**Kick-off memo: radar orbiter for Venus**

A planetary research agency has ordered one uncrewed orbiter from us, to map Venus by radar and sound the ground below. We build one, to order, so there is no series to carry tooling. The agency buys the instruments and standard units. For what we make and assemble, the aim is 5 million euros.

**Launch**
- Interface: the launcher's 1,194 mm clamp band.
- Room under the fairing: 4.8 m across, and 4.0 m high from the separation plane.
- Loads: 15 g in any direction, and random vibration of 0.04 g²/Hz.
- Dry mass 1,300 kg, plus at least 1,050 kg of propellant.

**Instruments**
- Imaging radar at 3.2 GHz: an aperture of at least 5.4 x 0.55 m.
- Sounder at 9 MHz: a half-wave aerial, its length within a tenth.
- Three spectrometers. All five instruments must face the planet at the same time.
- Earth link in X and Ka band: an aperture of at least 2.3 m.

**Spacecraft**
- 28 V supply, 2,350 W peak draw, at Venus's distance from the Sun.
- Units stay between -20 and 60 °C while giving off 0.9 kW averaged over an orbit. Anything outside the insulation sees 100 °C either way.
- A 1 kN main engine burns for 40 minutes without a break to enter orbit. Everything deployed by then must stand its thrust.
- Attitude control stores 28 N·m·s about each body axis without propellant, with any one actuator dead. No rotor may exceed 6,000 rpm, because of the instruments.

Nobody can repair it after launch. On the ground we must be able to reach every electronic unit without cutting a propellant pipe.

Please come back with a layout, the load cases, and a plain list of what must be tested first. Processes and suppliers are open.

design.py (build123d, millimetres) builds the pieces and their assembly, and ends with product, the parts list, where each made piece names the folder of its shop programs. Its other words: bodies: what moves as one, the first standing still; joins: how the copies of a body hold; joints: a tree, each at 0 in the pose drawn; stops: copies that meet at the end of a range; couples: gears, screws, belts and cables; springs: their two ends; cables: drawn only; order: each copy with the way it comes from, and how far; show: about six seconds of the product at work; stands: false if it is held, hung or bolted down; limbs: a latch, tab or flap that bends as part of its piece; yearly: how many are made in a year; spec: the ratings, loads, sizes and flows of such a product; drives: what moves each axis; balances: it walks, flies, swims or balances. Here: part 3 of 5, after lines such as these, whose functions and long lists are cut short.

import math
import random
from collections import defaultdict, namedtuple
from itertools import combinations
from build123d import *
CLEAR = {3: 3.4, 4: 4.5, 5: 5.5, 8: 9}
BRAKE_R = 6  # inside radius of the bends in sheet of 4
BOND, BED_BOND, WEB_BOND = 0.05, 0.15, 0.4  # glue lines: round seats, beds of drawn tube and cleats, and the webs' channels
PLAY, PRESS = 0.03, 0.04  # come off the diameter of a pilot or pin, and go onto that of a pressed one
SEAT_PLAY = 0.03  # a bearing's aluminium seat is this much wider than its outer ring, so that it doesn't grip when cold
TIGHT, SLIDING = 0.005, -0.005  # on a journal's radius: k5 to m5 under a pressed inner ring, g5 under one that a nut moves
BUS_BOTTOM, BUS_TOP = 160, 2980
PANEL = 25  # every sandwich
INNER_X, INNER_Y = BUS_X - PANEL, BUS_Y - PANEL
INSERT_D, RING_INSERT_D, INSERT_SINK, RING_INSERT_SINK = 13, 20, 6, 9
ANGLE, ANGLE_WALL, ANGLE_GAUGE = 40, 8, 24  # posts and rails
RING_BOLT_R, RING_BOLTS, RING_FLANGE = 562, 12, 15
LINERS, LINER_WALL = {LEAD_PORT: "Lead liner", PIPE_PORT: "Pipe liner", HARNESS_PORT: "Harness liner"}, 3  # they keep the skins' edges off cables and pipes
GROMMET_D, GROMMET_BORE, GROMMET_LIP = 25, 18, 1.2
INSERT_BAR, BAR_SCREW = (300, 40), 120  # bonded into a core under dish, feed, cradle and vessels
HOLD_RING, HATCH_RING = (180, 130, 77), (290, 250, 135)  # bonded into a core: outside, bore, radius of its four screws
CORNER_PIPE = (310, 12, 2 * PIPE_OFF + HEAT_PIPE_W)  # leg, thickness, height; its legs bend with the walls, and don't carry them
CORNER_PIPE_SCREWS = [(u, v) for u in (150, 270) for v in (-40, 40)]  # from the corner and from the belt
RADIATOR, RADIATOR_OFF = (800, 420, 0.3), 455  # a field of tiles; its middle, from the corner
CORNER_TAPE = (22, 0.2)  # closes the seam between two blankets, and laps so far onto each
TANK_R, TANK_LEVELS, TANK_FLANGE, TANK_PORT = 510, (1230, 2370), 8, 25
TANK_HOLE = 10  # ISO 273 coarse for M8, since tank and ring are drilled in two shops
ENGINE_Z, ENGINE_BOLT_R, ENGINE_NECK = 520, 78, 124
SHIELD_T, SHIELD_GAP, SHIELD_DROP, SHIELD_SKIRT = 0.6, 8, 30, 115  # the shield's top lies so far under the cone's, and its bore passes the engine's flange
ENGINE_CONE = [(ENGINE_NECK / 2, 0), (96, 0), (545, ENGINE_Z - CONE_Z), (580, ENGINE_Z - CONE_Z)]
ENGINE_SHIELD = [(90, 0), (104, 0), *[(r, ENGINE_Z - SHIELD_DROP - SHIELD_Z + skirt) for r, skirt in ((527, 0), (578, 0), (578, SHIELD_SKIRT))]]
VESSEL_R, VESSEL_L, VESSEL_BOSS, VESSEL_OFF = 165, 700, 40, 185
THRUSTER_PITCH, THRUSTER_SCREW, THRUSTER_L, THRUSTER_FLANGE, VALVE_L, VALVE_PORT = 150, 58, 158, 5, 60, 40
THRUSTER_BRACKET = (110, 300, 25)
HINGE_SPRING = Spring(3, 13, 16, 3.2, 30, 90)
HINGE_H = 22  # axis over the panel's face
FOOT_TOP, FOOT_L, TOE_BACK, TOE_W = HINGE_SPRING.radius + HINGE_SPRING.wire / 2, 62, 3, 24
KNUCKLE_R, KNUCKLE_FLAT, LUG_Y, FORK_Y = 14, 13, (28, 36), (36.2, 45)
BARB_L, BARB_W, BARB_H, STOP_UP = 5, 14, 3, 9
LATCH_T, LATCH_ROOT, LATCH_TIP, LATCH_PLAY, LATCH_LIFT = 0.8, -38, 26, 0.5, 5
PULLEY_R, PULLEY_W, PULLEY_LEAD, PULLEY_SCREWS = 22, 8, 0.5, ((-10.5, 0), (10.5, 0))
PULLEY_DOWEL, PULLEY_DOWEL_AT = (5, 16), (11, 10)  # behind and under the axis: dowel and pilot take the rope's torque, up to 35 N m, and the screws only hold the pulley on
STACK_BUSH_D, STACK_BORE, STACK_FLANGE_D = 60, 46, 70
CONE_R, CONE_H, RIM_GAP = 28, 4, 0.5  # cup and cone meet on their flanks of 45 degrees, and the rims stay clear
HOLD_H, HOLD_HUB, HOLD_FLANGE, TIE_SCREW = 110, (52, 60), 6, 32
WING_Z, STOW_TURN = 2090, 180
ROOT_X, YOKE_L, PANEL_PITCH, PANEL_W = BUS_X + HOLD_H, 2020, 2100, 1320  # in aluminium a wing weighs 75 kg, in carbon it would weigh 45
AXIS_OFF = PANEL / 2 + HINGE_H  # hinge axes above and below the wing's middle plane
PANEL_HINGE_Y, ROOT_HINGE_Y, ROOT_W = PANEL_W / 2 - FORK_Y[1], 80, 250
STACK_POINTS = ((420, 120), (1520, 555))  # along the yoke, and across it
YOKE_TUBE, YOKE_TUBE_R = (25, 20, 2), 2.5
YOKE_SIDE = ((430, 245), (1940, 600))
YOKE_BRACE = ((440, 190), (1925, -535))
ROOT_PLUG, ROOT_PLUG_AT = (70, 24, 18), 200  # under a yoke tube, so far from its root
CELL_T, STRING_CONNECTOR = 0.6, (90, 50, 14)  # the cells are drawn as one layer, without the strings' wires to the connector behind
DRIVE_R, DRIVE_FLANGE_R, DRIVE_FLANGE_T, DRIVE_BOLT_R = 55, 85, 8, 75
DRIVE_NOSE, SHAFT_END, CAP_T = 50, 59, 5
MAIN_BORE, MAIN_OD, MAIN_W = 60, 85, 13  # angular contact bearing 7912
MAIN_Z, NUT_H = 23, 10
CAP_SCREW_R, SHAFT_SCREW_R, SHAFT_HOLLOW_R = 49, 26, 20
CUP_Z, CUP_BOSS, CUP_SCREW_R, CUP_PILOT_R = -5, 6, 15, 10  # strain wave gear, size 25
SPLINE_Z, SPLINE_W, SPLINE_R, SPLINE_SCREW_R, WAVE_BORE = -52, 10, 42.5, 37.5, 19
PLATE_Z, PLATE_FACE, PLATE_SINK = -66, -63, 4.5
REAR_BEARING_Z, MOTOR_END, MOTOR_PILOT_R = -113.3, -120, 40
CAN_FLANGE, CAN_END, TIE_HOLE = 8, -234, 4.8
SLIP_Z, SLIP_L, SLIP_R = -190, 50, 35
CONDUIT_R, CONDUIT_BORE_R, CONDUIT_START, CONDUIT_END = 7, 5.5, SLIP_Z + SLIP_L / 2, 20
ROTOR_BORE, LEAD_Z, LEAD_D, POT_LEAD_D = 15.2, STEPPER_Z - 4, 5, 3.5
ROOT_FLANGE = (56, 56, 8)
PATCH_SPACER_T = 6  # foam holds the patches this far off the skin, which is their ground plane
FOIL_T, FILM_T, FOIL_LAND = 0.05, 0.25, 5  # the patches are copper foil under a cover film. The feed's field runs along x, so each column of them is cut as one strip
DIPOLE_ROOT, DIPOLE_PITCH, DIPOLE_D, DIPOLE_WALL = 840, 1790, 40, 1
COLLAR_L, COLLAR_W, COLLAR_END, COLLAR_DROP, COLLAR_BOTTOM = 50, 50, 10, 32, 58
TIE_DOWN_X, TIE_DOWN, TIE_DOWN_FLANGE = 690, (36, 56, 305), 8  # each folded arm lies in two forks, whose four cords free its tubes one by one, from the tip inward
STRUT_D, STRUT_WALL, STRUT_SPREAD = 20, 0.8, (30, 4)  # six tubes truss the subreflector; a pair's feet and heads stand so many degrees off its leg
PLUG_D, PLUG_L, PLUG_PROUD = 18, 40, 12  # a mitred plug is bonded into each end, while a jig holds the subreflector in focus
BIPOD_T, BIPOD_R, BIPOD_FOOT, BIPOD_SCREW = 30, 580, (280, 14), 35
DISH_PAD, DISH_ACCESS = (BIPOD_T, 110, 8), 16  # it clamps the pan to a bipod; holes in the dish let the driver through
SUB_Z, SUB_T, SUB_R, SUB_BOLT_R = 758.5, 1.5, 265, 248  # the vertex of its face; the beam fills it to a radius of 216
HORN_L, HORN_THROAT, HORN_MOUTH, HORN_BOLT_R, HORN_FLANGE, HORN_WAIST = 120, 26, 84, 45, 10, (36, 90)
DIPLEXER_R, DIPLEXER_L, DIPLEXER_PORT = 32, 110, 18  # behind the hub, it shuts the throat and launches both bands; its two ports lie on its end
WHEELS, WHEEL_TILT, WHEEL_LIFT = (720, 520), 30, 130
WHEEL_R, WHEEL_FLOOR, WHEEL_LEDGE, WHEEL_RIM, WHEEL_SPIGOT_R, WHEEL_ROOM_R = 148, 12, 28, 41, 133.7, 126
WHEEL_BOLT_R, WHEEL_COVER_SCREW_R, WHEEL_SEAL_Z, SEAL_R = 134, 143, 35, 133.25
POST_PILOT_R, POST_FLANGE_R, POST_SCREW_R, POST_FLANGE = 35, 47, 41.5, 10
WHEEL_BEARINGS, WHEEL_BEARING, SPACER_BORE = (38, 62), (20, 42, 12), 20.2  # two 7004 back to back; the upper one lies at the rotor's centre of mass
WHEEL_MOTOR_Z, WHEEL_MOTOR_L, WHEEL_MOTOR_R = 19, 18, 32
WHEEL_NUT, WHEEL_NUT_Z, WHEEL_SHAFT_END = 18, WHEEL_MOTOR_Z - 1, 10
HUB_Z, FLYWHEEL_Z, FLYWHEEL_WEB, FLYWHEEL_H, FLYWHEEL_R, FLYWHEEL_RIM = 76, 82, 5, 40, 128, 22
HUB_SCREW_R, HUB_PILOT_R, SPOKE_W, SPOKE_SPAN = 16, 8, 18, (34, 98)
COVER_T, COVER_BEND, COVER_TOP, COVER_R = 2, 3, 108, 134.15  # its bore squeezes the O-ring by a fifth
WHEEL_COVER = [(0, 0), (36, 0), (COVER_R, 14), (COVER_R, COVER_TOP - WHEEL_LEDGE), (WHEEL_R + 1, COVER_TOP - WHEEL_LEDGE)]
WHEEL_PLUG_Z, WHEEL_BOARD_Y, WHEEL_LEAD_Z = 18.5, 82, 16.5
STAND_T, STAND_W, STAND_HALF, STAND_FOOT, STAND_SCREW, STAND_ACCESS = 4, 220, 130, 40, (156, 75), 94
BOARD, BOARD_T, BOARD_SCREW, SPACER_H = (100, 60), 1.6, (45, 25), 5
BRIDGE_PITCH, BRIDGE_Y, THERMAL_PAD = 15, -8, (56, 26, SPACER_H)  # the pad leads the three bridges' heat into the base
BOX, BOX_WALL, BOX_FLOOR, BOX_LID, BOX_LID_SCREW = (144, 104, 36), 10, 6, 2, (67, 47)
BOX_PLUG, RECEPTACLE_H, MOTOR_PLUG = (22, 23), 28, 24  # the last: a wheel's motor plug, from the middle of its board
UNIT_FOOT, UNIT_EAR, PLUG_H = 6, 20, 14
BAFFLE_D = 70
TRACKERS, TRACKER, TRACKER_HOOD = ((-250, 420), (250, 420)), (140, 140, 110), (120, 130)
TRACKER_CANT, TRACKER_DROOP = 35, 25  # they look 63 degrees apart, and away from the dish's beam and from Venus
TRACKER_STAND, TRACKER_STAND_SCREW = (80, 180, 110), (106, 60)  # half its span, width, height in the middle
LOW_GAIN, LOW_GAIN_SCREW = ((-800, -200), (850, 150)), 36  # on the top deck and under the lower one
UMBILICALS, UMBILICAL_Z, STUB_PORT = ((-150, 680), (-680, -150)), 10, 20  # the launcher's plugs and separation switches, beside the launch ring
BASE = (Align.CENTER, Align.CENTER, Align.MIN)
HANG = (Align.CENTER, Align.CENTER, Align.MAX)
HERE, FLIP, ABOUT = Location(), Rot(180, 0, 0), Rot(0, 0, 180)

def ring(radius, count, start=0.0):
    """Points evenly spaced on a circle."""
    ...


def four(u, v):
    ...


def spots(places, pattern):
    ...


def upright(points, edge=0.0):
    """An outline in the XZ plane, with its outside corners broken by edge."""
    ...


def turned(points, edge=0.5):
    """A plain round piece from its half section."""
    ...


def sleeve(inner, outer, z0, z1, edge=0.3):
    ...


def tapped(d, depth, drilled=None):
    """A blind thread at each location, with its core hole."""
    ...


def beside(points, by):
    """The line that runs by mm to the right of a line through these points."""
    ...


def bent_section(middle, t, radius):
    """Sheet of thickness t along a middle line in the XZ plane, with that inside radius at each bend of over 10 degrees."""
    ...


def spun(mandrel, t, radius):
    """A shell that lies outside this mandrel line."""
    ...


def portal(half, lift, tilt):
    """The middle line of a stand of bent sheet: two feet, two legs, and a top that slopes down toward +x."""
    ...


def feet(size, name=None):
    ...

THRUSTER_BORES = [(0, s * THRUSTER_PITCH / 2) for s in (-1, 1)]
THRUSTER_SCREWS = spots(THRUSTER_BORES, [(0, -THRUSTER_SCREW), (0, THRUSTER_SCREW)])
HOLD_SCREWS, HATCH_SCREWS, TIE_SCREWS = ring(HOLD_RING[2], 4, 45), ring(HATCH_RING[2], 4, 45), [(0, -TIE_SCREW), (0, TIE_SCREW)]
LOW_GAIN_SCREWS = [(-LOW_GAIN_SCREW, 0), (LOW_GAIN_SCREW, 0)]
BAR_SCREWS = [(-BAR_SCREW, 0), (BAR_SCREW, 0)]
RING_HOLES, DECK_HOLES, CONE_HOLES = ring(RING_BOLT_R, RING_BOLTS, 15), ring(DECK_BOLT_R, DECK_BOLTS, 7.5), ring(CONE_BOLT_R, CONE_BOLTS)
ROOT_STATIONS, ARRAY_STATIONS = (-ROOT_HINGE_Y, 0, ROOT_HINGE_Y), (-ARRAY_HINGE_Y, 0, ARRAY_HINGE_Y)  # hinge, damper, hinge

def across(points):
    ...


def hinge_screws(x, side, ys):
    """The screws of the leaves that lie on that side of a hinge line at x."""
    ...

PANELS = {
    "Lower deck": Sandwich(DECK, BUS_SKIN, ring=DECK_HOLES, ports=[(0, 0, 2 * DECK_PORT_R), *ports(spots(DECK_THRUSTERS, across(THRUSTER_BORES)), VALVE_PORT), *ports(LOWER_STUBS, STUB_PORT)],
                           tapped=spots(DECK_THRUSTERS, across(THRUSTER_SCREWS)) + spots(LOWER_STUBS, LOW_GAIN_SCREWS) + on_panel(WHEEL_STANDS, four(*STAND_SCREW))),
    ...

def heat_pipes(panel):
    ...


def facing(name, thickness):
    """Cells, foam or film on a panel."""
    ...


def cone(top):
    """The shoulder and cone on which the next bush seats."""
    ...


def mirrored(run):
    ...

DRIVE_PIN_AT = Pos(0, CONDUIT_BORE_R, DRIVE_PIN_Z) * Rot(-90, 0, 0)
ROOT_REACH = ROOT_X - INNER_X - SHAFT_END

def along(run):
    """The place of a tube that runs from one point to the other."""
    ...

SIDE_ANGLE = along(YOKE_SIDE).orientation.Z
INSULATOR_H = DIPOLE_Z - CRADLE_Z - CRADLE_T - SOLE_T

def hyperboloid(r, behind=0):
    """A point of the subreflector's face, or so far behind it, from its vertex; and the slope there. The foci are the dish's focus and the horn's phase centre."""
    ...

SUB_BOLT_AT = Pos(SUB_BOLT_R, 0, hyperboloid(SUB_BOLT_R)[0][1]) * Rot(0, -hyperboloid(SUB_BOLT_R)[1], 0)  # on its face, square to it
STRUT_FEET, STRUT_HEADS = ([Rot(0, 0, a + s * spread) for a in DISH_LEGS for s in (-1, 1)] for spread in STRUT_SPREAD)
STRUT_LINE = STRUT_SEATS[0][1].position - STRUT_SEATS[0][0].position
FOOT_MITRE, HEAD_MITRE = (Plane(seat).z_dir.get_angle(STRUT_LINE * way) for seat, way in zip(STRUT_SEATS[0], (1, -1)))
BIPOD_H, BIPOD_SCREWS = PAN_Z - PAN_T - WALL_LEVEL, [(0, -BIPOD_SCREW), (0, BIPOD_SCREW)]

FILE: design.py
def make_subreflector():
    """Six tangent arcs follow the hyperbola."""
    front, back = ([hyperboloid(SUB_R * k / 6, behind)[0] for k in range(7)] for behind in (0, SUB_T))
    with BuildPart() as mirror_dish:
        with BuildSketch(Plane.XZ):
            with BuildLine():
                for curve in (front, back):
                    way = (1, 0)
                    for start, end in zip(curve, curve[1:]):
                        way = TangentArc(start, end, tangent=way) % 1
                for end in (0, -1):
                    Line(front[end], back[end])
            make_face()
        revolve(axis=Axis.Z)
        with Locations(*[turn * SUB_BOLT_AT * Pos(0, 0, 5) for turn in STRUT_HEADS]):
            Hole(CLEAR[5] / 2, 10)
    return mirror_dish.part


def make_bipod():
    (span, sole), top = BIPOD_FOOT, DISH_PAD[1] / 2
    with BuildPart() as arch:
        with BuildSketch(Plane.YZ):
            half = [(25, BIPOD_H - 36), (80, 0), (span / 2, 0), (span / 2, sole), (BAR_SCREW - 16, sole), (top, BIPOD_H)]
            Polygon(*half, *[(-y, z) for y, z in half[::-1]], align=None)
            fillet([v for v in vertices() if round(abs(v.X)) in (25, BAR_SCREW - 16)], 8)
        extrude(amount=BIPOD_T / 2, both=True)
        with Locations(*across(BAR_SCREWS)):
            Hole(CLEAR[8] / 2)
        with Locations(Plane.XY.offset(BIPOD_H)), Locations(*BIPOD_SCREWS):
            tapped(8, 23)
    return arch.part


def make_dish_strut():
    with BuildPart() as tube:
        with BuildSketch(Plane.XY.offset(PLUG_PROUD)):
            Circle(STRUT_D / 2)
            Circle(STRUT_D / 2 - STRUT_WALL, mode=Mode.SUBTRACT)
        extrude(amount=round(STRUT_LINE.length) - 2 * PLUG_PROUD)
    return tube.part


def strut_plug(mitre):
    """Along z from the middle of its mitred face, which is tapped square."""
    seat = Plane(Rot(0, -mitre, 0))
    with BuildPart() as plug:
        with BuildSketch(Plane.XY.offset(PLUG_L)):
            Circle(PLUG_D / 2)
        extrude(amount=-PLUG_L - PLUG_D)
        split(bisect_by=seat)
        with Locations(seat.location * FLIP):
            tapped(5, 12)
    return plug.part


def make_strut_foot():
    return strut_plug(FOOT_MITRE)


def make_strut_head():
    return strut_plug(HEAD_MITRE)


def make_horn():
    throat, mouth = HORN_THROAT / 2, HORN_MOUTH / 2
    section = upright([(throat, 0), (HORN_BOLT_R + 10, 0), (HORN_BOLT_R + 10, HORN_FLANGE), (HORN_WAIST[0], HORN_FLANGE), HORN_WAIST, (mouth + 2, HORN_WAIST[1]), (mouth + 2, HORN_L), (mouth, HORN_L), (throat, 25)])
    with BuildPart() as horn:
        revolve(section, Axis.Z)
        with Locations(Plane.XY.offset(HORN_FLANGE)), PolarLocations(HORN_BOLT_R, 4, 45):
            Hole(2.5, HORN_FLANGE)
    return horn.part


# ---------------------------------------------------------------- reaction wheel

WHEEL_SEAT = Pos(0, 0, WHEEL_LIFT) * Rot(0, WHEEL_TILT, 0)  # on its stand
STAND = portal(STAND_HALF, WHEEL_LIFT, WHEEL_TILT)
BOARD_SCREWS, WHEEL_PLUG = four(*BOARD_SCREW), Pos(0, WHEEL_R, WHEEL_PLUG_Z) * Rot(-90, 0, 0)


def make_wheel_stand():
    section = bent_section(STAND, STAND_T, BRAKE_R)
    with BuildPart() as stand:
        extrude(section, STAND_W / 2, both=True)
        with Locations(*four(*STAND_SCREW)):
            Hole(CLEAR[5] / 2)
        with Locations(WHEEL_SEAT):
            Hole(70, 10)
            with PolarLocations(WHEEL_BOLT_R, 4, 45):
                Hole(CLEAR[5] / 2, 10)
        with BuildSketch(Plane.YZ.offset(-STAND_HALF)), Locations(*[(s * WHEEL_BOLT_R / math.sqrt(2), STAND_ACCESS) for s in (-1, 1)]):
            SlotOverall(50, 14, rotation=90)  # lets a driver reach the wheel's upper screws
        extrude(amount=STAND_T, both=True, mode=Mode.SUBTRACT)
    return stand.part

def make_wheel_base():
    seal = SEAL_R - 1.5
    section = upright([(0, 0), (WHEEL_R, 0), (WHEEL_R, WHEEL_LEDGE), (WHEEL_SPIGOT_R, WHEEL_LEDGE), (WHEEL_SPIGOT_R, WHEEL_SEAL_Z - 2), (seal, WHEEL_SEAL_Z - 2), (seal, WHEEL_SEAL_Z + 2),
                       (WHEEL_SPIGOT_R, WHEEL_SEAL_Z + 2), (WHEEL_SPIGOT_R, WHEEL_RIM - 1.5), (WHEEL_SPIGOT_R - 0.7, WHEEL_RIM), (WHEEL_ROOM_R, WHEEL_RIM), (WHEEL_ROOM_R, WHEEL_FLOOR),
                       (POST_PILOT_R, WHEEL_FLOOR), (POST_PILOT_R, WHEEL_FLOOR - 3), (0, WHEEL_FLOOR - 3)])
    with BuildPart() as base:
        revolve(section, Axis.Z)
        with Locations(Plane.XY.offset(WHEEL_LEDGE)), PolarLocations(WHEEL_COVER_SCREW_R, 8, 22.5):
            tapped(4, 10)
        with Locations(Rot(180, 0, 0)), PolarLocations(WHEEL_BOLT_R, 4, 45):
            tapped(5, 10)
        with Locations(Plane.XY.offset(WHEEL_FLOOR)):  # blind, so that no hole passes the seal by
            with PolarLocations(POST_SCREW_R, 4, 45):
                tapped(4, 7.5)
            with Locations(*spots([(0, WHEEL_BOARD_Y)], BOARD_SCREWS)):
                tapped(3, 7)
        for place, d in ((WHEEL_PLUG, 12), (ABOUT * WHEEL_PLUG, 5)):  # the receptacle, and the plug of the port through which the wheel is pumped out
            with Locations(place):
                tapped(d, 10, WHEEL_R - WHEEL_ROOM_R + 1)
    return base.part


def make_bearing_post():
    """The stator goes in from below, under the two bearings; their outer rings meet a shoulder between them."""
    (low, high), (_, outside, w) = WHEEL_BEARINGS, WHEEL_BEARING
    pilot, flange, seat, motor = POST_PILOT_R - PLAY / 2, WHEEL_FLOOR + POST_FLANGE, (outside + SEAT_PLAY) / 2, WHEEL_MOTOR_Z + WHEEL_MOTOR_L
    section = upright([(WHEEL_MOTOR_R, WHEEL_FLOOR - 2.5), (pilot, WHEEL_FLOOR - 2.5), (pilot, WHEEL_FLOOR), (POST_FLANGE_R, WHEEL_FLOOR), (POST_FLANGE_R, flange), (36, flange), (36, high + w), (seat, high + w),
                       (seat, high), (18.5, high), (18.5, low + w), (seat, low + w), (seat, motor + 2), (29, motor + 2), (29, motor), (WHEEL_MOTOR_R, motor)], 0.5)
    with BuildPart() as post:
        revolve(section, Axis.Z)
        with PolarLocations(POST_SCREW_R, 4, 45):
            Hole(CLEAR[4] / 2)
        with Locations(Pos(POST_FLANGE_R, 0, WHEEL_LEAD_Z) * Rot(0, 90, 0)):
            Hole(LEAD_D / 2, POST_FLANGE_R - WHEEL_MOTOR_R + 1)
    return post.part


def make_wheel_shaft():
    (low, high), (bore, _, w) = WHEEL_BEARINGS, WHEEL_BEARING
    pilot, r, nut, relief, step = HUB_PILOT_R - PLAY / 2, bore / 2, WHEEL_NUT / 2, WHEEL_NUT / 2 - 0.8, WHEEL_NUT_Z + 1.5
    section = upright([(0, WHEEL_SHAFT_END), (relief, WHEEL_SHAFT_END), (nut, WHEEL_SHAFT_END + 0.8), (nut, step - 2), (relief, step - 2), (relief, step), (r - 0.02, step), (r - 0.02, low - 2), (r + SLIDING, low),
                       (r + SLIDING, high - 2), (r + TIGHT, high), (r + TIGHT, high + w), (13, high + w), (13, HUB_Z), (22, HUB_Z), (22, FLYWHEEL_Z), (pilot, FLYWHEEL_Z), (pilot, FLYWHEEL_Z + 4), (0, FLYWHEEL_Z + 4)], 0.3)
    with BuildPart() as shaft:
        revolve(section, Axis.Z)
        with PolarLocations(HUB_SCREW_R, 3):
            Hole(2)
    return shaft.part


def make_bearing_spacer():
    """Lies between the inner rings, and is matched to the post's shoulder, so that the nut sets the pair's own preload."""
    low, high = WHEEL_BEARINGS
    return sleeve(SPACER_BORE / 2, 12.5, low + WHEEL_BEARING[2], high)


def make_flywheel():
    top, rim = FLYWHEEL_Z + FLYWHEEL_WEB, FLYWHEEL_R - FLYWHEEL_RIM
    section = upright([(HUB_PILOT_R, FLYWHEEL_Z), (rim, FLYWHEEL_Z), (rim, top - FLYWHEEL_H), (FLYWHEEL_R, top - FLYWHEEL_H), (FLYWHEEL_R, top), (HUB_PILOT_R, top)], 0.5)
    with BuildPart() as wheel:
        revolve(section, Axis.Z)
        with BuildSketch(Plane.XY.offset(FLYWHEEL_Z)):
            Circle(SPOKE_SPAN[1])
            Circle(SPOKE_SPAN[0], mode=Mode.SUBTRACT)
            with PolarLocations(0, 3, 30):
                Rectangle(2 * FLYWHEEL_R, SPOKE_W, mode=Mode.SUBTRACT)
            fillet(vertices(), 7)
        extrude(amount=FLYWHEEL_WEB, mode=Mode.SUBTRACT)
        with PolarLocations(HUB_SCREW_R, 3):
            Hole(CLEAR[4] / 2)
        with Locations(Plane.XY.offset(top)), PolarLocations(FLYWHEEL_R - FLYWHEEL_RIM / 2, 24):
            tapped(4, 6)  # for balancing screws
    return wheel.part


def make_wheel_cover():
    shell = spun(WHEEL_COVER, COVER_T, COVER_BEND)
    with BuildPart() as cover:
        add(shell)
        with PolarLocations(WHEEL_COVER_SCREW_R, 8, 22.5):
            Hole(CLEAR[4] / 2)
    return cover.part


# ---------------------------------------------------------------- star tracker's stand

TRACKER_SEAT = Pos(0, 0, TRACKER_STAND[2]) * Rot(0, TRACKER_CANT, 0)
TRACKER_PORTAL = portal(TRACKER_STAND[0], TRACKER_STAND[2], TRACKER_CANT)


def make_tracker_stand():
    section = bent_section(TRACKER_PORTAL, STAND_T, BRAKE_R)
    with BuildPart() as stand:
        extrude(section, TRACKER_STAND[1] / 2, both=True)
        with Locations(*four(*TRACKER_STAND_SCREW)):
            Hole(CLEAR[5] / 2)
        with Locations(TRACKER_SEAT):
            Hole(30, 10)
            with Locations(*across(feet(TRACKER))):
                Hole(CLEAR[5] / 2, 10)
    return stand.part


# ---------------------------------------------------------------- driver electronics


def bare_board():
    with BuildPart() as board:
        with BuildSketch():
            RectangleRounded(*BOARD, 3)
            with Locations(*BOARD_SCREWS):
                Circle(1.6, mode=Mode.SUBTRACT)
        extrude(amount=BOARD_T)
    return board.part


def make_wheel_board():
    return bare_board()


def make_stepper_board():
    return bare_board()


def make_driver_box():
    w, h, depth = BOX
    with BuildPart() as box:
        for length, height in ((w + 2 * UNIT_EAR, UNIT_FOOT), (w, depth)):
            with BuildSketch():
                RectangleRounded(length, h, 4)
            extrude(amount=height)
        with BuildSketch(Plane.XY.offset(BOX_FLOOR)):
            RectangleRounded(w - 2 * BOX_WALL, h - 2 * BOX_WALL, 7)
        extrude(amount=depth, mode=Mode.SUBTRACT)
        with Locations(*feet(BOX)):
            Hole(CLEAR[5] / 2)
        with Locations(*BOARD_SCREWS):
            Hole(1.5)
        with Locations(*[(x, y, depth) for x, y in four(*BOX_LID_SCREW)]):
            tapped(3, 7)
        with Locations(*[Pos(s * BOX_PLUG[0], h / 2, BOX_PLUG[1]) * Rot(-90, 0, 0) for s in (-1, 1)]):
            Hole(6, BOX_WALL)
    return box.part


def make_driver_lid():
    with BuildPart() as lid:
        with BuildSketch():
            RectangleRounded(*BOX[:2], 4)
            with Locations(*four(*BOX_LID_SCREW)):
                Circle(CLEAR[3] / 2, mode=Mode.SUBTRACT)
        extrude(amount=BOX_LID)
    return lid.part


# ---------------------------------------------------------------- bought parts and units

CAP_HEAD = {3: (5.5, 2.5), 4: (7, 3), 5: (8.5, 4), 8: (13, 6)}  # ISO 4762: head, key
BUTTON_HEAD = {3: (5.7, 1.65, 2), 5: (9.5, 2.75, 3)}  # ISO 7380: head, height, key
HEXAGON = {5: (8, 4.7), 18: (24, 7)}  # nuts: across flats, height


def screw(d, length, head, key):  # every screw and nut is set with locking compound
    section = upright([(0, -length), (d / 2 - 0.12 * d, -length), (d / 2, 0.12 * d - length), (d / 2, 0), *head, (0, head[-1][1])])
    with BuildPart() as bolt:
        revolve(section, Axis.Z)
        with BuildSketch(Plane.XY.offset(head[-1][1])):
            RegularPolygon(key / 2, 6, major_radius=False)
        extrude(amount=-0.55 * head[-1][1], mode=Mode.SUBTRACT)
    return bolt.part


def make_cap_screw(d, length):
    head, key = CAP_HEAD[d]
    return screw(d, length, [(head / 2, 0), (head / 2, 0.9 * d), (0.45 * head, d)], key)


def make_button_screw(d, length):
    head, height, key = BUTTON_HEAD[d]
    return screw(d, length, [(head / 2, 0), (head / 2, 0.15 * height), (0.45 * head, 0.4 * height), (0.62 * key, height)], key)


def make_stop_screw():
    with BuildPart() as bolt:
        with BuildSketch():
            RegularPolygon(4, 6, major_radius=False)
        extrude(amount=3.5)
        Cylinder(2.5, 10, align=HANG)
    return bolt.part


def make_dowel(d, length):
    return turned([(0, 0), (d / 2, 0), (d / 2, length), (0, length)], 0.1 * d)


def make_nut(d):
    with BuildPart() as nut:
        with BuildSketch():
            RegularPolygon(HEXAGON[d][0] / 2, 6, major_radius=False)
            Circle(d / 2, mode=Mode.SUBTRACT)
        extrude(amount=HEXAGON[d][1])
    return nut.part


def make_clip(groove, outside, t):
    with BuildPart() as clip:
        with BuildSketch():
            Circle(outside / 2)
            Circle(groove / 2, mode=Mode.SUBTRACT)
            Rectangle(outside, 0.85 * groove, align=(Align.MIN, Align.CENTER), mode=Mode.SUBTRACT)
        extrude(amount=t)
    return clip.part


def make_seal():
    with BuildPart() as seal:
        Torus(SEAL_R, 1.5)
    return seal.part


def make_receptacle(d):
    """Keyed and circular, with its plug on; the thread points to -z."""
    return turned([(0, -6), (d / 2, -6), (d / 2, 0), (d / 2 + 2, 0), (d / 2 + 2, 3), (d / 2, 3), (d / 2, 6), (d / 2 + 2.5, 6), (d / 2 + 2.5, 18), (d / 2 - 1, 22), (d / 2 - 1, RECEPTACLE_H), (0, RECEPTACLE_H)], 0)


def make_shaft_nut():
    return turned([(MAIN_BORE / 2, 0), (37, 0), (37, NUT_H - 1.5), (34, NUT_H - 1.5), (34, NUT_H), (MAIN_BORE / 2, NUT_H)])


def make_circular_spline():
    blank = sleeve(31.3, SPLINE_R, SPLINE_Z, SPLINE_Z + SPLINE_W, 0.4)
    with BuildPart() as spline:
        add(blank)
        with PolarLocations(SPLINE_SCREW_R, 6):
            Hole(CLEAR[4] / 2)
    return spline.part


def make_flexspline():
    boss = CUP_Z - CUP_BOSS
    blank = turned([(CUP_PILOT_R, CUP_Z), (20, CUP_Z), (20, CUP_Z - 2), (31, CUP_Z - 2), (31, SPLINE_Z), (30.3, SPLINE_Z), (30.3, CUP_Z - 2.7), (20, CUP_Z - 2.7), (20, boss), (CUP_PILOT_R, boss)], 0.3)
    with BuildPart() as cup:
        add(blank)
        with PolarLocations(CUP_SCREW_R, 6):
            Hole(CLEAR[4] / 2)
    return cup.part


def make_wave_generator():
    end = SPLINE_Z + SPLINE_W
    return turned([(WAVE_BORE / 2, SPLINE_Z - 2), (14, SPLINE_Z - 2), (14, SPLINE_Z), (30.2, SPLINE_Z), (30.2, end - 1), (14, end - 1), (14, end), (WAVE_BORE / 2, end)], 0.3)


def make_stator(inner, outer, z0, length, slots):
    blank = sleeve(inner, outer, z0, z0 + length)
    with BuildPart() as stator:
        add(blank)
        with BuildSketch(Plane.XY.offset(z0)), PolarLocations(inner, slots):
            Rectangle(outer - inner, 2)
        extrude(amount=length, mode=Mode.SUBTRACT)
    return stator.part


def slip_ring_gap(r, play):
    """The rotor's drum lies between the stator's two end bearings."""
    low, high = SLIP_Z + 6 + play, SLIP_Z + SLIP_L - 6 - play
    return [(r, SLIP_Z), (r, low), (r + 4, low), (r + 4, high), (r, high), (r, SLIP_Z + SLIP_L)]


def make_slip_ring_stator():
    return turned([*slip_ring_gap(14.1, 0), (SLIP_R - 0.03, SLIP_Z + SLIP_L), (SLIP_R - 0.03, SLIP_Z)], 0.3)


def make_slip_ring_rotor():
    return turned([*slip_ring_gap(14, 0.05), (CONDUIT_R + BOND, SLIP_Z + SLIP_L), (CONDUIT_R + BOND, SLIP_Z)], 0.3)


def make_wheel_rotor():
    """The magnets' hub is a little longer than they are, and is clamped with the bearings."""
    bore, top = WHEEL_BEARING[0] / 2, WHEEL_MOTOR_Z + WHEEL_MOTOR_L
    return turned([(bore, WHEEL_NUT_Z), (13, WHEEL_NUT_Z), (13, WHEEL_MOTOR_Z), (18.5, WHEEL_MOTOR_Z), (18.5, top), (13, top), (13, WHEEL_BEARINGS[0]), (bore, WHEEL_BEARINGS[0])], 0.3)


def damper_half(ys, r, height):
    """Case or lever of a damper, on a foot like a hinge leaf's."""
    with BuildPart() as half:
        with Locations((-FOOT_L, 0, -height)):
            Box(FOOT_L - 23, 46, height - FOOT_TOP, align=(Align.MIN, Align.CENTER, Align.MIN))
        with BuildSketch(Plane.XZ.offset(-ys[0])):
            Circle(r)
            Polygon((0, 8), (-36, -FOOT_TOP), (-36, -HINGE_H), (-14, -HINGE_H), (0, -8), align=None)
        extrude(amount=ys[0] - ys[1])
        with Locations(*hinge_screws(0, -1, [0])):
            Hole(2.5)
    return half.part


def make_damper_case(height):  # its heater foil is left out
    case = damper_half((-23, 10), 20, height)
    with BuildPart() as damper:
        add(case)
        with Locations(Pos(0, 10, 0) * Rot(-90, 0, 0)):
            Hole(6.03, 28)
    return damper.part


def make_damper_lever(height):
    shoulder = -11.2  # its end play leaves it to the hinges to locate the panel
    lever = damper_half((-23, shoulder), 12, height)
    with BuildPart() as vane:
        add(lever)
        with Locations(Pos(0, shoulder, 0) * Rot(-90, 0, 0)):
            Cylinder(6, 28, align=BASE)
    return vane.part


def make_hold_down():  # the aramid tie through the folded stack's bushes, which its hot knife has cut, is left out
    foot = HOLD_RING[0] / 2
    post = turned([(0, 0), (foot, 0), (foot, HOLD_FLANGE), (HOLD_HUB[0], HOLD_FLANGE), (STACK_BUSH_D / 2, HOLD_HUB[1]), *cone(HOLD_H), (0, HOLD_H + CONE_H)], 0)
    with BuildPart() as unit:
        add(post)
        with Locations(*HOLD_SCREWS):
            Hole(CLEAR[5] / 2)
    return unit.part


def make_tie_down():  # its two cords round the folded arm, which its hot knives have cut, are left out
    """An insulating post, whose fork along y takes the arm's first two tubes."""
    (length, w, h), folded, seat = TIE_DOWN, INSULATOR_H + 2 * COLLAR_DROP, DIPOLE_D + 2 * BOND
    with BuildPart() as unit:
        with BuildSketch():
            RectangleRounded(w, 2 * TIE_SCREW + 20, 8)
            with Locations(*TIE_SCREWS):
                Circle(CLEAR[5] / 2, mode=Mode.SUBTRACT)
        extrude(amount=TIE_DOWN_FLANGE)
        Box(w, length, h, align=BASE)
        with BuildSketch(Plane.XZ):
            with Locations((0, folded)):
                Circle(seat / 2)
                Polygon((-seat / 2, 0), (seat / 2, 0), (seat / 2 + 1, h - folded), (-seat / 2 - 1, h - folded), align=None)
        extrude(amount=length, both=True, mode=Mode.SUBTRACT)
    return unit.part


def make_corner_pipe():
    """It lies on two walls, round the post between them; the post's heel is on the axis."""
    (leg, t, h), tip = CORNER_PIPE, ANGLE + BOND
    with BuildPart() as pipe:
        with BuildSketch():
            half = [(tip, ANGLE_WALL + BOND), (tip, 0), (leg, 0), (leg, t), (tip + 1.5 * t, t)]
            Polygon(*half, *across(half)[::-1], align=None)
        extrude(amount=h / 2, both=True)
        with Locations(*[place for u, z in CORNER_PIPE_SCREWS for place in (Pos(u, 0, z) * Rot(90, 0, 0), Pos(0, u, z) * Rot(0, -90, 0))]):
            Hole(2.5, t)
    return pipe.part


def make_mirror_tiles():
    """Drawn as one sheet, open over the screws of a corner pipe toward +x."""
    with BuildPart() as tiles:
        with BuildSketch():
            Rectangle(RADIATOR[0] - 6, RADIATOR[1] - 6)
            with Locations(*[(RADIATOR_OFF - u, v) for u, v in CORNER_PIPE_SCREWS]):
                Circle(INSERT_D / 2 + 1, mode=Mode.SUBTRACT)
        extrude(amount=RADIATOR[2])
    return tiles.part


def make_corner_tape():
    lap, t = CORNER_TAPE
    with BuildPart() as tape:
        with BuildSketch():
            Polygon((-t, -t), (lap, -t), (lap, 0), (0, 0), (0, lap), (-t, lap), align=None)
        extrude(amount=BUS_TOP - BUS_BOTTOM)
    return tape.part


def make_grommet(wall):
    """Silicone, for a wall that lies under z = 0."""
    bore, r, groove = GROMMET_BORE / 2, GROMMET_D / 2, wall + 0.3
    return turned([(bore, -wall - 2), (r, -wall - 2), (r + GROMMET_LIP, -groove), (r - 0.1, -groove), (r - 0.1, 0), (r + 2.5, 0), (r + 2.5, 4), (bore, 4)], 0.8)


def make_thruster():
    jet = turned([(0, -VALVE_L), (16, -VALVE_L), (16, 20), (12, 26), (45, 26), (45, 27), (12, 27), (12, 40), (17, 46), (17, 70), (7, 82), (20, 104), (35, 134), (45, THRUSTER_L), (43.5, THRUSTER_L), (33.5, 134), (18.5, 104), (0, 86)], 0)
    with BuildPart() as thruster:
        with BuildSketch():
            SlotOverall(2 * THRUSTER_SCREW + 24, 44, rotation=90)
            with Locations((0, -THRUSTER_SCREW), (0, THRUSTER_SCREW)):
                Circle(CLEAR[5] / 2, mode=Mode.SUBTRACT)
        extrude(amount=THRUSTER_FLANGE)
        add(jet)
    return thruster.part


def make_engine():
    bell = [(26, -190), (70, -260), (112, -350), (140, -440), (152, -490)]
    jet = turned([(0, 130), (56, 130), (56, 0), (ENGINE_BOLT_R + 10, 0), (ENGINE_BOLT_R + 10, -12), (46, -12), (46, -150), *bell, *[(r - 2, z) for r, z in bell[::-1]], (42, -148), (42, -20), (0, -20)], 0)
    with BuildPart() as engine:
        add(jet)
        with PolarLocations(ENGINE_BOLT_R, 6):
            Hole(2.5, 12)
    return engine.part


def make_engine_blanket():
    """It fills the room between cone and shield."""
    cone, shield = beside(ENGINE_CONE[1:3], -BOND), beside(spots(ENGINE_SHIELD[1:3], [(0, SHIELD_DROP)]), SHIELD_T + BOND)
    return turned([(r0 + k * (r1 - r0), z0 + k * (z1 - z0)) for ((r0, z0), (r1, z1)), shares in ((cone, (0.01, 0.99)), (shield, (0.99, 0.01))) for k in shares], 0)


def make_diplexer():
    """Its flange lies on the back of the dish, and its guide continues the horn's throat."""
    flange, throat = HORN_BOLT_R + 10, HORN_THROAT / 2
    blank = turned([(throat, 0), (flange, 0), (flange, UNIT_FOOT), (DIPLEXER_R, UNIT_FOOT), (DIPLEXER_R, DIPLEXER_L), (0, DIPLEXER_L), (0, DIPLEXER_L - 30), (4, DIPLEXER_L - 30), (throat, 40)], 0)
    with BuildPart() as unit:
        add(blank)
        with Locations((0, 0, DIPLEXER_L)), GridLocations(0, 2 * DIPLEXER_PORT, 1, 2):
            Box(20, 16, 2 * PLUG_H)
        with PolarLocations(HORN_BOLT_R, 4, 45):
            Hole(CLEAR[5] / 2)
    return unit.part


def make_tank():
    with BuildPart() as tank:
        Sphere(TANK_R)
        Cylinder(RING_BOLT_R + 18, TANK_FLANGE, align=BASE)
        Cylinder(10, 2 * (TANK_R + TANK_PORT))
        Sphere(TANK_R - 2.5, mode=Mode.SUBTRACT)
        Hole(6)
        with Locations(*RING_HOLES):
            Hole(TANK_HOLE / 2)
    return tank.part


def make_helium_vessel():
    with BuildPart() as vessel:
        with BuildSketch(Plane.XZ):
            SlotOverall(VESSEL_L - 20, 2 * VESSEL_R, rotation=90)
            Rectangle(VESSEL_BOSS + 24, VESSEL_L)
            Rectangle(VESSEL_BOSS, VESSEL_L + 40)
            SlotOverall(VESSEL_L - 40, 2 * VESSEL_R - 20, rotation=90, mode=Mode.SUBTRACT)
            Rectangle(6, VESSEL_L, align=(Align.CENTER, Align.MAX), mode=Mode.SUBTRACT)
            split(bisect_by=Plane.YZ)
        revolve()
    return vessel.part


def plugs(name, size):
    """Where the connectors stand on a box's top."""
    many = {"Power unit": (7, 5), "Interface unit": (7, 5), "Valve unit": (6, 4), "Mass memory": (5, 2), "Pressure regulator": (3, 2), "Tube amplifier": (3, 2), "Transponder": (3, 2)}
    columns, rows = many.get(name, (2, 1) if size[1] < 150 else (2, 2))
    return [((i - (columns - 1) / 2) * min(66, size[0] / columns), (j - (rows - 1) / 2) * 56) for j in range(rows) for i in range(columns)]


def make_unit(name, size, baffle=False):
    """A stack of modules on a foot plate, with plugged connectors; an instrument's baffle opens through the panel."""
    w, h, depth = size
    with BuildPart() as unit:
        Box(w + 2 * UNIT_EAR, h, UNIT_FOOT, align=BASE)
        Box(w, h, depth, align=BASE)
        with Locations((0, 0, depth)):
            with GridLocations(w / round(w / 50), 0, round(w / 50) - 1, 1):
                Box(3, h, 6, mode=Mode.SUBTRACT)
            with Locations(*plugs(name, size)):
                Box(40, 16, 2 * PLUG_H)
        with Locations(*feet(size, name)):
            Hole(CLEAR[5] / 2)
        if baffle:
            Cylinder(BAFFLE_D / 2, PANEL + 30, align=HANG)
            with Locations(Pos(0, 0, -PANEL - 30) * Rot(180, 0, 0)):
                Hole(BAFFLE_D / 2 - 3, 100)
    return unit.part


def make_star_tracker():
    """Its hood stands on the camera's box, and its plug hangs under the foot plate."""
    (w, h, depth), (mouth, length) = TRACKER, TRACKER_HOOD
    hood = turned([(BAFFLE_D / 2 - 2, depth), (BAFFLE_D / 2, depth), (mouth / 2, depth + length), (mouth / 2 - 2, depth + length)], 0)
    with BuildPart() as unit:
        Box(w + 2 * UNIT_EAR, h, UNIT_FOOT, align=BASE)
        Box(w, h, depth, align=BASE)
        Box(40, 16, PLUG_H, align=HANG)
        add(hood)
        with Locations(*feet(TRACKER)):
            Hole(CLEAR[5] / 2)
    return unit.part


def stub_unit(*body):
    """A round unit on a flange, with a stub through the deck for its lead."""
    blank = turned([(0, -PANEL), (7, -PANEL), (7, 0), (LOW_GAIN_SCREW + 10, 0), (LOW_GAIN_SCREW + 10, UNIT_FOOT), *body, (0, body[-1][1])], 0)
    with BuildPart() as unit:
        add(blank)
        with Locations(*LOW_GAIN_SCREWS):
            Hole(CLEAR[5] / 2)
    return unit.part


def make_low_gain_antenna():
    return stub_unit((24, UNIT_FOOT), (28, 40), (16, 48))


def make_sun_sensor():
    return stub_unit((22, UNIT_FOOT), (22, 30), (8, 44))


def make_fill_valve():
    return stub_unit((16, UNIT_FOOT), (16, 40), (9, 40), (9, 52), (13, 52), (13, 80))


def make_safing_plug():
    return stub_unit((18, UNIT_FOOT), (18, 30), (22, 30), (22, 60), (14, 66))


def make_umbilical():
    end = BUS_BOTTOM - UMBILICAL_Z
    return stub_unit((26, UNIT_FOOT), (26, end - 30), (20, end - 30), (20, end))


def make_block(x, y, z):
    with BuildPart() as block:
        Box(x, y, z, align=BASE)
    return block.part


def make_cell_blanket():
    return facing("Solar panel", CELL_T)


# ---------------------------------------------------------------- where each copy stands, on which body, and in which order it goes in

PLACES, BODIES = defaultdict(list), defaultdict(list, bus=[])
JOINS, JOINTS, STOPS, COUPLES, SPRINGS, LIMBS, DRIVES, CABLES = [], [], [], [], [], [], [], []
UP, DOWN, OUT, IN = (0, 0, 1), (0, 0, -1), (1, 0, 0), (-1, 0, 0)
SIDES = (("right", HERE), ("left", ABOUT))


def point(frame, *xyz):
    return [round(v, 3) for v in (frame * Pos(*xyz)).position]


def heading(frame, way):
    return [round(v, 6) + 0.0 for v in (frame * Pos(*way)).position - frame.position]


def axes(origin, x, z):
    return Plane(origin, x_dir=x, z_dir=z).location


class Bench:
    """A run of assembly steps. Places are given in its frame; way is the side from which a piece comes, in the piece's own axes."""

    def __init__(self, name, frame=HERE, body="bus"):
        self.name, self.frame, self.body, self.steps = name, frame, body, []

    def copy(self, piece, place, body=None):
        PLACES[piece].append(self.frame * place)
        BODIES[body or self.body].append(name := f"{piece}-{len(PLACES[piece])}")
        return name

    def put(self, piece, *places, way=UP, travel=80, body=None, **joins):
        names = [self.copy(piece, place, body) for place in places or [HERE]]
        self.steps.append({"put": names, "from": heading(self.frame * (places or [HERE])[0], way), "travel": travel})
        JOINS.extend([name, other, how] for how, others in joins.items() for other in others for name in names)
        return names

    def unit(self, *parts, way=UP, travel=80):
        """The parts of one bought unit, each (piece, place, body), in one step."""
        names = [self.copy(*part) for part in parts]
        self.steps.append({"put": names, "from": heading(self.frame * parts[0][1], way), "travel": travel})
        return names

    def screws(self, piece, place, pattern, grip=0, body=None):
        return self.put(piece, *[place * Pos(u, v, grip) for u, v in pattern], body=body)

    def mount(self, piece, place, pattern, grip=UNIT_FOOT, screw="Screw M5x16", travel=80):
        names = self.put(piece, place, travel=travel)
        self.screws(screw, place, pattern, grip)
        return names[0]

    def aside(self, name, place=HERE, body=None):
        return Bench(name, self.frame * place, body or self.body)

    def fit(self, group, way=UP, travel=80, path=None):
        route = {"path": [heading(group.frame, move) for move in path]} if path else {"from": heading(group.frame, way), "travel": travel}
        self.steps += [{"group": group.name, "steps": group.steps}, {"put": ["@" + group.name], **route}]


def face(u, v, side):
    """On a sandwich's upper (1) or lower (-1) face, looking away from it."""
    return Pos(u, v, PANEL) if side > 0 else Pos(u, v) * Rot(0, 180, 0)


def sandwich(bench, name, sunk=1, cone=1):
    """Bonds a panel, with its inserts potted in the core and its liners shut in. sunk and cone: the faces that counterbores and the bushes' cones lie on."""
    panel, bonded = PANELS[name], []
    bench.skins = bench.put(name + " skin")
    filling = bench.put(name + " core", Pos(0, 0, panel.skin), glue=bench.skins)
    for piece, places in (("Heat pipe", heat_pipes(panel)), ("Insert bar", panel.bars), ("Corner block", panel.blocks), *[(hoop, [Pos(*spot) for spot in at]) for hoop, at in panel.hoops]):
        if places:
            bonded += bench.put(piece, *[place * Pos(0, 0, panel.skin) for place in places], glue=bench.skins)
    for piece, places, side in (("Tapped insert", panel.tapped, 1), ("Plain insert", [*panel.plain, *panel.eyes], 1), ("Sunk insert", panel.sunk, sunk), ("Ring insert", panel.ring, 1)):
        if places:
            bench.put(piece, *[face(u, v, side) * Pos(0, 0, -PANEL) for u, v in places], way=(0, 0, side), glue=filling)
    for d in sorted({d for _, _, d in panel.lined}):
        bench.put(LINERS[d], *[Pos(u, v) for u, v, size in panel.lined if size == d])
    bench.skins = bench.skins + bench.put(name + " skin", Pos(0, 0, PANEL - panel.skin), glue=filling + bonded)
    if panel.bushes:
        bench.bushes = bench.put("Stack bush", *[face(u, v, cone) * Pos(0, 0, -PANEL) for u, v in panel.bushes], glue=filling)
    return bench


def equip(bench, units, side):
    for unit in units:
        SOCKETS[unit.name].append([bench.frame * face(*unit.at, side) * Pos(u, v, unit.size[2] + PLUG_H) for u, v in plugs(unit.name, unit.size)])
        bench.mount(unit.name, face(*unit.at, side), feet(unit.size, unit.name))


def thruster_pair(bench, place, bracket=True):
    """Outside a panel, on a bracket or in a screen, with the valves through it."""
    top = THRUSTER_BRACKET[2] if bracket else SHIELD_T
    bench.put("Thruster bracket" if bracket else "Thruster screen", place)
    seats = [place * Pos(u, v, top) for u, v in THRUSTER_BORES]
    bench.put("Thruster", *seats, travel=200)
    bench.screws("Screw M5x40" if bracket else "Screw M5x16", place, THRUSTER_SCREWS, top + THRUSTER_FLANGE)
    THRUSTERS.append([bench.frame * seat * Pos(0, 0, -VALVE_L) * FLIP for seat in seats])


def circuit_board(bench, piece, place, floor):
    bench.put("Board spacer", *[place * Pos(u, v, floor) for u, v in BOARD_SCREWS])
    bench.mount(piece, place * Pos(0, 0, floor + SPACER_H), BOARD_SCREWS, BOARD_T, "Screw M3x12")


def bearing(bench, name, z, inner_body, way):
    return bench.unit((name + " outer", Pos(0, 0, z), None), (name + " inner", Pos(0, 0, z), inner_body), way=way, travel=120)


def reaction_wheel(bus, number, stand):
    name = f"wheel {number}"
    wheel = bus.aside(name + " unit", stand * WHEEL_SEAT)
    spindle = wheel.aside(name + " spindle")
    post = spindle.put("Bearing post")
    rings = [bearing(spindle, "Wheel bearing", WHEEL_BEARINGS[1], name, UP)]
    shaft = spindle.put("Wheel shaft", body=name, press=rings[0][1:])
    spindle.put("Bearing spacer", way=DOWN, body=name)
    rings.append(bearing(spindle, "Wheel bearing", WHEEL_BEARINGS[0], name, DOWN))
    JOINS.extend([outer, *post, "glue"] for outer, inner in rings)  # retaining compound; the nut clamps rotor, inner rings and spacer against the shaft's shoulder
    stator = spindle.put("Wheel stator", way=DOWN, glue=post)
    magnets = spindle.put("Wheel rotor", way=DOWN, body=name, glue=shaft)
    spindle.put("Wheel nut", Pos(0, 0, WHEEL_NUT_Z) * FLIP, body=name)
    base = wheel.put("Wheel base")
    wheel.fit(spindle)
    wheel.screws("Screw M4x16", HERE, ring(POST_SCREW_R, 4, 45), WHEEL_FLOOR + POST_FLANGE)
    wheel.put("Thermal pad", Pos(0, WHEEL_BOARD_Y + BRIDGE_Y, WHEEL_FLOOR), glue=base)
    circuit_board(wheel, "Wheel board", Pos(0, WHEEL_BOARD_Y), WHEEL_FLOOR)
    wheel.put("Receptacle", WHEEL_PLUG, glue=base)  # epoxy seals its thread
    wheel.put("Flywheel", body=name)
    wheel.screws("Screw M4x10", HERE, ring(HUB_SCREW_R, 3), FLYWHEEL_Z + FLYWHEEL_WEB, body=name)
    wheel.put("Wheel seal", Pos(0, 0, WHEEL_SEAL_Z))
    wheel.put("Wheel cover", Pos(0, 0, COVER_TOP) * FLIP, way=DOWN, travel=120)
    wheel.screws("Screw M4x10", HERE, ring(WHEEL_COVER_SCREW_R, 8, 22.5), WHEEL_LEDGE + COVER_T)
    wheel.put("Purge plug", ABOUT * WHEEL_PLUG)
    wheel.put("Wheel stand", WHEEL_SEAT.inverse(), way=heading(WHEEL_SEAT, DOWN))
    wheel.put("Screw M5x12", *[FLIP * Pos(u, v, STAND_T) for u, v in ring(WHEEL_BOLT_R, 4, 45)], travel=260)
    bus.fit(wheel, heading(WHEEL_SEAT.inverse(), UP), 300)
    bus.screws("Screw M5x16", stand, four(*STAND_SCREW), STAND_T)
    JOINTS.append({"name": name, "type": "hinge", "on": "bus", "moves": name, "at": point(wheel.frame, 0, 0, WHEEL_BEARINGS[1]), "axis": heading(wheel.frame, UP)})
    DRIVES.append({"joint": name, "by": stator + magnets, "rated": 0.2, "peak": 0.3, "speed": 36000, "brake": False})


def drive_frame(turn):
    return turn * axes((INNER_X, 0, WING_Z), (0, 1, 0), OUT)

def wing_drive(wall, side, turn):
    output, fast = f"{side} wing shaft", f"{side} wing rotor"
    drive = Bench(f"{side} wing drive", drive_frame(turn))
    housing = drive.put("Drive housing")
    spindle = drive.aside(f"{side} output", body=output)
    shaft = spindle.put("Output shaft")
    spindle.put("Drive pin", DRIVE_PIN_AT, travel=30, press=shaft)
    rings = [spindle.unit(("Main bearing outer", Pos(0, 0, MAIN_Z + k * MAIN_W), "bus"), ("Main bearing inner", Pos(0, 0, MAIN_Z + k * MAIN_W), None), way=DOWN) for k in (1, 0)]
    JOINS.extend([inner, *shaft, "press"] for outer, inner in rings)
    spindle.put("Shaft nut", Pos(0, 0, MAIN_Z - NUT_H), way=DOWN)
    drive.fit(spindle)
    drive.mount("Bearing cap", HERE, ring(CAP_SCREW_R, 6), DRIVE_NOSE + CAP_T, "Screw M4x12")
    cup = drive.put("Flexspline", way=DOWN, body=output)
    drive.screws("Screw M4x12", FLIP, ring(CUP_SCREW_R, 6), CUP_BOSS - CUP_Z, body=output)
    drive.put("Circular spline", way=DOWN)
    front = drive.aside(f"{side} motor front")
    axle = front.put("Rotor shaft", body=fast)
    magnets = front.put("Stepper rotor", way=DOWN, body=fast, glue=axle)
    rings = [bearing(front, "Rotor bearing", z, fast, way) for z, way in ((PLATE_Z, UP), (REAR_BEARING_Z, DOWN))]
    JOINS.extend([inner, *axle, "press"] for outer, inner in rings)
    front.put("Bearing plate", glue=rings[0][:1])  # retaining compound; the rear outer ring slides under its wave spring
    wave = front.put("Wave generator", body=fast, press=axle)
    drive.fit(front, DOWN)
    drive.screws("Screw M4x30", FLIP, ring(SPLINE_SCREW_R, 6), -PLATE_Z - PLATE_SINK)
    rear = drive.aside(f"{side} motor rear")
    case = rear.put("Motor housing")
    rear.put("Rotor wave spring", Pos(0, 0, REAR_BEARING_Z - 0.7))
    stator = rear.put("Stepper stator", glue=case)
    drive.fit(rear, DOWN)
    tail = drive.aside(f"{side} slip ring unit")
    can = tail.put("Slip ring housing")
    slip = tail.unit(("Slip ring stator", HERE, None), ("Slip ring rotor", HERE, output), travel=120)
    pot = tail.unit(("Potentiometer case", HERE, None), ("Potentiometer wiper", HERE, output))
    tail.put("Cable conduit", body=output, glue=[slip[1], pot[1]])  # the whole unit draws off when its four screws are out
    JOINS.extend([fixed, *can, "glue"] for fixed in (slip[0], pot[0]))
    tail.put("Power receptacle", Pos(0, 0, CAN_END) * FLIP)
    drive.fit(tail, DOWN, 220)
    drive.screws("Screw M4x75", FLIP, ring(CAP_SCREW_R, 4, 45), CAN_FLANGE - MOTOR_END)
    wall.fit(drive, DOWN, 120)
    wall.screws("Screw M5x20", wall.frame.inverse() * drive.frame * FLIP, ring(DRIVE_BOLT_R, 8, 22.5), DRIVE_FLANGE_T)
    axis = {"type": "hinge", "on": "bus", "axis": heading(drive.frame, UP)}
    JOINTS.extend([{"name": f"{side} wing", "moves": output, "at": point(drive.frame, 0, 0, MAIN_Z + MAIN_W), **axis}, {"name": fast, "moves": fast, "at": point(drive.frame, 0, 0, PLATE_Z), **axis}])
    COUPLES.append({"follows": fast, "drive": f"{side} wing", "ratio": -200, "between": wave + cup, "unit": True})
    DRIVES.append({"joint": f"{side} wing", "by": stator + magnets, "rated": 40, "peak": 56, "speed": 0.6, "brake": False})


def spring_seat(spring):
    return axes((0, spring.coils * spring.pitch / 2, 0), DOWN, (0, -1, 0))


def hinge_core(hinge, kind, names, spring, fork_at, lug_at, fork_body, lug_body, half_width):
    """Builds one hinge on the bench; names: lug, spring, fork, bush."""
    ALONG_Y = Rot(-90, 0, 0)
    lug_copy = hinge.put(names[0], lug_at, body=lug_body)
    coil = hinge.put(names[1], fork_at * spring_seat(spring), way=IN, body=lug_body)
    hinge.put(names[3], lug_at * ALONG_Y, travel=100, body=lug_body, press=lug_copy)
    # The stop screw sets the open hinge flat, within the latch's play
    stop = hinge.put("Stop screw", lug_at * Pos(-0.5, 0, STOP_UP - PANEL - hinge.height) * Rot(0, 90, 0), body=lug_body) if kind == "Hinge" else lug_copy
    fork_copy = hinge.put(names[2], fork_at, way=IN, body=fork_body)
    pin_at = fork_at * Pos(0, -half_width) * ALONG_Y
    hinge.put(kind + " pin", pin_at, way=DOWN, travel=110, body=fork_body)
    hinge.put(kind + " clip", pin_at * Pos(0, 0, 2 * half_width + 0.22), way=IN, travel=20, body=fork_body)
    reach = spring.coils * spring.pitch / 2
    SPRINGS.append({"copy": coil[0], "from": [fork_body, point(hinge.frame * fork_at, -spring.leg, reach, -spring.radius)], "to": [lug_body, point(hinge.frame * lug_at, -spring.leg, reach, -spring.radius)]})
    return fork_copy[0], lug_copy[0], stop[0]


def fold_joint(name, line, inner, outer, fold, sweep, opened, holds, after):
    JOINTS.append({"name": name, "type": "hinge", "on": inner, "moves": outer, "at": point(line, 0, 0, 0), "axis": heading(line, (0, -1, 0)), "range": [-fold, sweep - fold], "after": after} | ({"holds_by": holds} if holds else {}))
    STOPS.append({"joint": name, "at": -fold, "between": opened})


def latch_limb(name, copy, place, root, tip, t, after):
    """The barb bends the leaf aside as the hinge opens; to fold it again, a hand lifts the leaf first."""
    LIMBS.append({"name": name, "of": copy, "box": [[root, -30, -1], [tip + 1, 30, 1]], "at": point(place, root, 0, -t / 2), "axis": heading(place, (0, 1, 0)), "range": [0, LATCH_LIFT]})
    after[name] = LATCH_LIFT


def hinge_line(bus, name, line, ys, inner, link, way, after, turned_round=(), pulleys=(), fold=0, sweep=180, height=HINGE_H, spring="Hinge spring", damper=None, floating=None):
    """Hangs a link on the body before it. The link lies toward +x of the line; turned_round: the hinges whose fork is on the link; way: from where the link slides in; floating: the hinge with end play."""
    outer, swung = link.body, line * Rot(0, -fold, 0)
    size, leaves = "Hinge" if height == HINGE_H else "Tall", []
    for y in ys:
        near, far = (line * Pos(0, y), inner), (swung * Pos(0, y) * ABOUT, outer)
        (fork_at, fork_body), (lug_at, lug_body) = (far, near) if y in turned_round else (near, far)
        hinge = Bench(f"{name} hinge {len(leaves) // 2 + 1}")
        hinge.height = height
        lug_name, bush_name = ({"Hinge": "Floating lug", "Tall": "Tall floating lug"}[size], "Floating bush") if y == floating else (size + " lug", "Hinge bush")
        fork_copy, lug_copy, stop = hinge_core(hinge, "Hinge", (lug_name, spring, size + " fork", bush_name), HINGE_SPRING, fork_at, lug_at, fork_body, lug_body, FORK_Y[1])
        if y in pulleys:
            seat = fork_at * ABOUT * Pos(0, FORK_Y[1]) * Rot(-90, 0, 0)  # on the pin's head
            hinge.put("Pulley dowel", seat * Pos(*PULLEY_DOWEL_AT, PULLEY_W - PULLEY_DOWEL[1]), body=fork_body, press=[fork_copy])
            PULLEYS[name, y > 0] = (hinge.put("Root pulley" if damper else "Hinge pulley", seat, body=fork_body)[0], fork_body, seat)
            hinge.screws("Screw M3x16", seat, PULLEY_SCREWS, PULLEY_W, body=fork_body)
        bus.fit(hinge, heading(line, UP))
        leaves += [(fork_at, fork_body, lug_copy), (lug_at, lug_body, None)]
    if damper:
        bus.unit((damper + " damper case", line, inner), (damper + " damper lever", swung * ABOUT, outer))
        leaves += [(line, inner, None), (swung * ABOUT, outer, None)]
    for body in (inner, outer):
        if body == outer:
            bus.fit(link, way)
        for number, (place, _, catch) in [(k // 2 + 1, half) for k, half in enumerate(leaves) if half[1] == body]:
            back = place * Pos(0, 0, -height - PANEL)
            if catch:
                held = [*bus.put("Hinge latch", back, way=DOWN, body=body), catch]
                latch_limb(f"{name} latch {number}", held[0], back, LATCH_ROOT, LATCH_TIP, LATCH_T, after)
            bus.screws("Hinge screw", back * FLIP, hinge_screws(0, -1, [0]), LATCH_T if catch else 0, body=body)
    fold_joint(name, line, inner, outer, fold, sweep, [stop, fork_copy], None if fold else held, after)


ROOT_PLUG_SEAT = along(YOKE_SIDE) * Pos(ROOT_PLUG_AT - math.dist(*YOKE_SIDE) / 2, 0, -YOKE_TUBE[1] / 2) * FLIP


def yoke(side, frame):
    bench = Bench(f"{side} yoke unit", frame, f"{side} yoke")
    wedge = bench.put("Yoke root")
    tubes = [*bench.put("Yoke tube", along(YOKE_SIDE), along(mirrored(YOKE_SIDE)), way=DOWN, glue=wedge), *bench.put("Yoke brace", along(YOKE_BRACE), way=DOWN, glue=wedge)]
    bench.put("Yoke end", Pos(YOKE_L, PANEL_HINGE_Y), glue=tubes[:1])
    bench.put("Yoke corner", Pos(YOKE_L, -PANEL_HINGE_Y), glue=tubes[1:])
    for s, tube in zip((1, -1), tubes):
        seat = Pos(STACK_POINTS[1][0], s * STACK_POINTS[1][1])
        saddle = bench.put("Yoke saddle", seat * Rot(0, 0, s * SIDE_ANGLE + 180 * (s < 0)), glue=[tube])
        bench.put("Stack bush", seat * Pos(0, 0, PANEL / 2) * FLIP, glue=saddle)
    bench.bushes = bench.put("Stack bush", *[Pos(STACK_POINTS[0][0], s * STACK_POINTS[0][1], PANEL / 2) * FLIP for s in (-1, 1)], glue=wedge)
    bench.put("Root plug", ROOT_PLUG_SEAT, glue=tubes[:1])  # its contacts are set in after the lead has been threaded through the drive
    return bench


def wing(bus, side, turn, holds):
    """It folds with the drive turned half round, so that the last panel's cells face outward and give power before it opens."""
    frame = turn * Pos(ROOT_X, 0, WING_Z)
    bracket = frame * Pos(-ROOT_REACH, 0) * FLIP
    bus.put("Root bracket", bracket, way=OUT, body=f"{side} wing shaft")
    bus.screws("Screw M5x16", bracket * Rot(0, 90, 0), ring(SHAFT_SCREW_R, 4, 45), ROOT_FLANGE[2], body=f"{side} wing shaft")
    names = [f"{side} root", *[f"{side} panel {k}" for k in (1, 2, 3)]]
    before, ready = yoke(side, frame), {f"{side} wing": STOW_TURN if side == "right" else -STOW_TURN}  # the four lines fold together, so all their latches are lifted first
    hinge_line(bus, names[0], frame * Pos(0, 0, AXIS_OFF), ROOT_STATIONS[::2], f"{side} wing shaft", before, OUT, ready, pulleys=[-ROOT_HINGE_Y], sweep=90, damper="Wing")
    STOPS.append({"joint": names[0], "at": 90, "between": [before.bushes[0], holds]})
    for k, name in enumerate(names[1:]):
        start, middle = frame * Pos(YOKE_L + k * PANEL_PITCH, 0), k == 1  # the middle line folds the other way
        panel = sandwich(Bench(name + " unit", start * (Pos(PANEL_PITCH, 0) * ABOUT if middle else HERE) * Pos(0, 0, -PANEL / 2), name), "Solar panel", cone=-1 if middle else 1)
        panel.put(f"{side.title()} cell blanket", Pos(0, 0, PANEL), glue=panel.skins[1:])
        panel.put("String connector", Pos(PANEL_PITCH / 2, 0) * FLIP, glue=panel.skins[:1])
        line = start * (Pos(0, 0, AXIS_OFF) if middle else Pos(0, 0, -AXIS_OFF) * FLIP)
        ys = (-PANEL_HINGE_Y, PANEL_HINGE_Y)
        hinge_line(bus, name, line, ys, before.body, panel, IN if middle else OUT, ready, turned_round=ys[1:], pulleys=ys[k == 2 :], floating=ys[middle] if k else None)  # on the first line the yoke's legs give
        COUPLES.append({"follows": name, "drive": names[k], "ratio": 1 if k else 2, "cable": True})
        STOPS.append({"joint": name, "at": 180, "between": [before.bushes[0], panel.bushes[1 if k else 0]]})
        before = panel


def patches(panel, kind):
    spacer = panel.put(kind + " patch spacer", Pos(0, 0, PANEL), glue=panel.skins[1:])
    foil = panel.put(kind + " patch foil", Pos(0, 0, PANEL + PATCH_SPACER_T), glue=spacer)
    panel.put(kind + " patch film", Pos(0, 0, PANEL + PATCH_SPACER_T + FOIL_T), glue=foil)
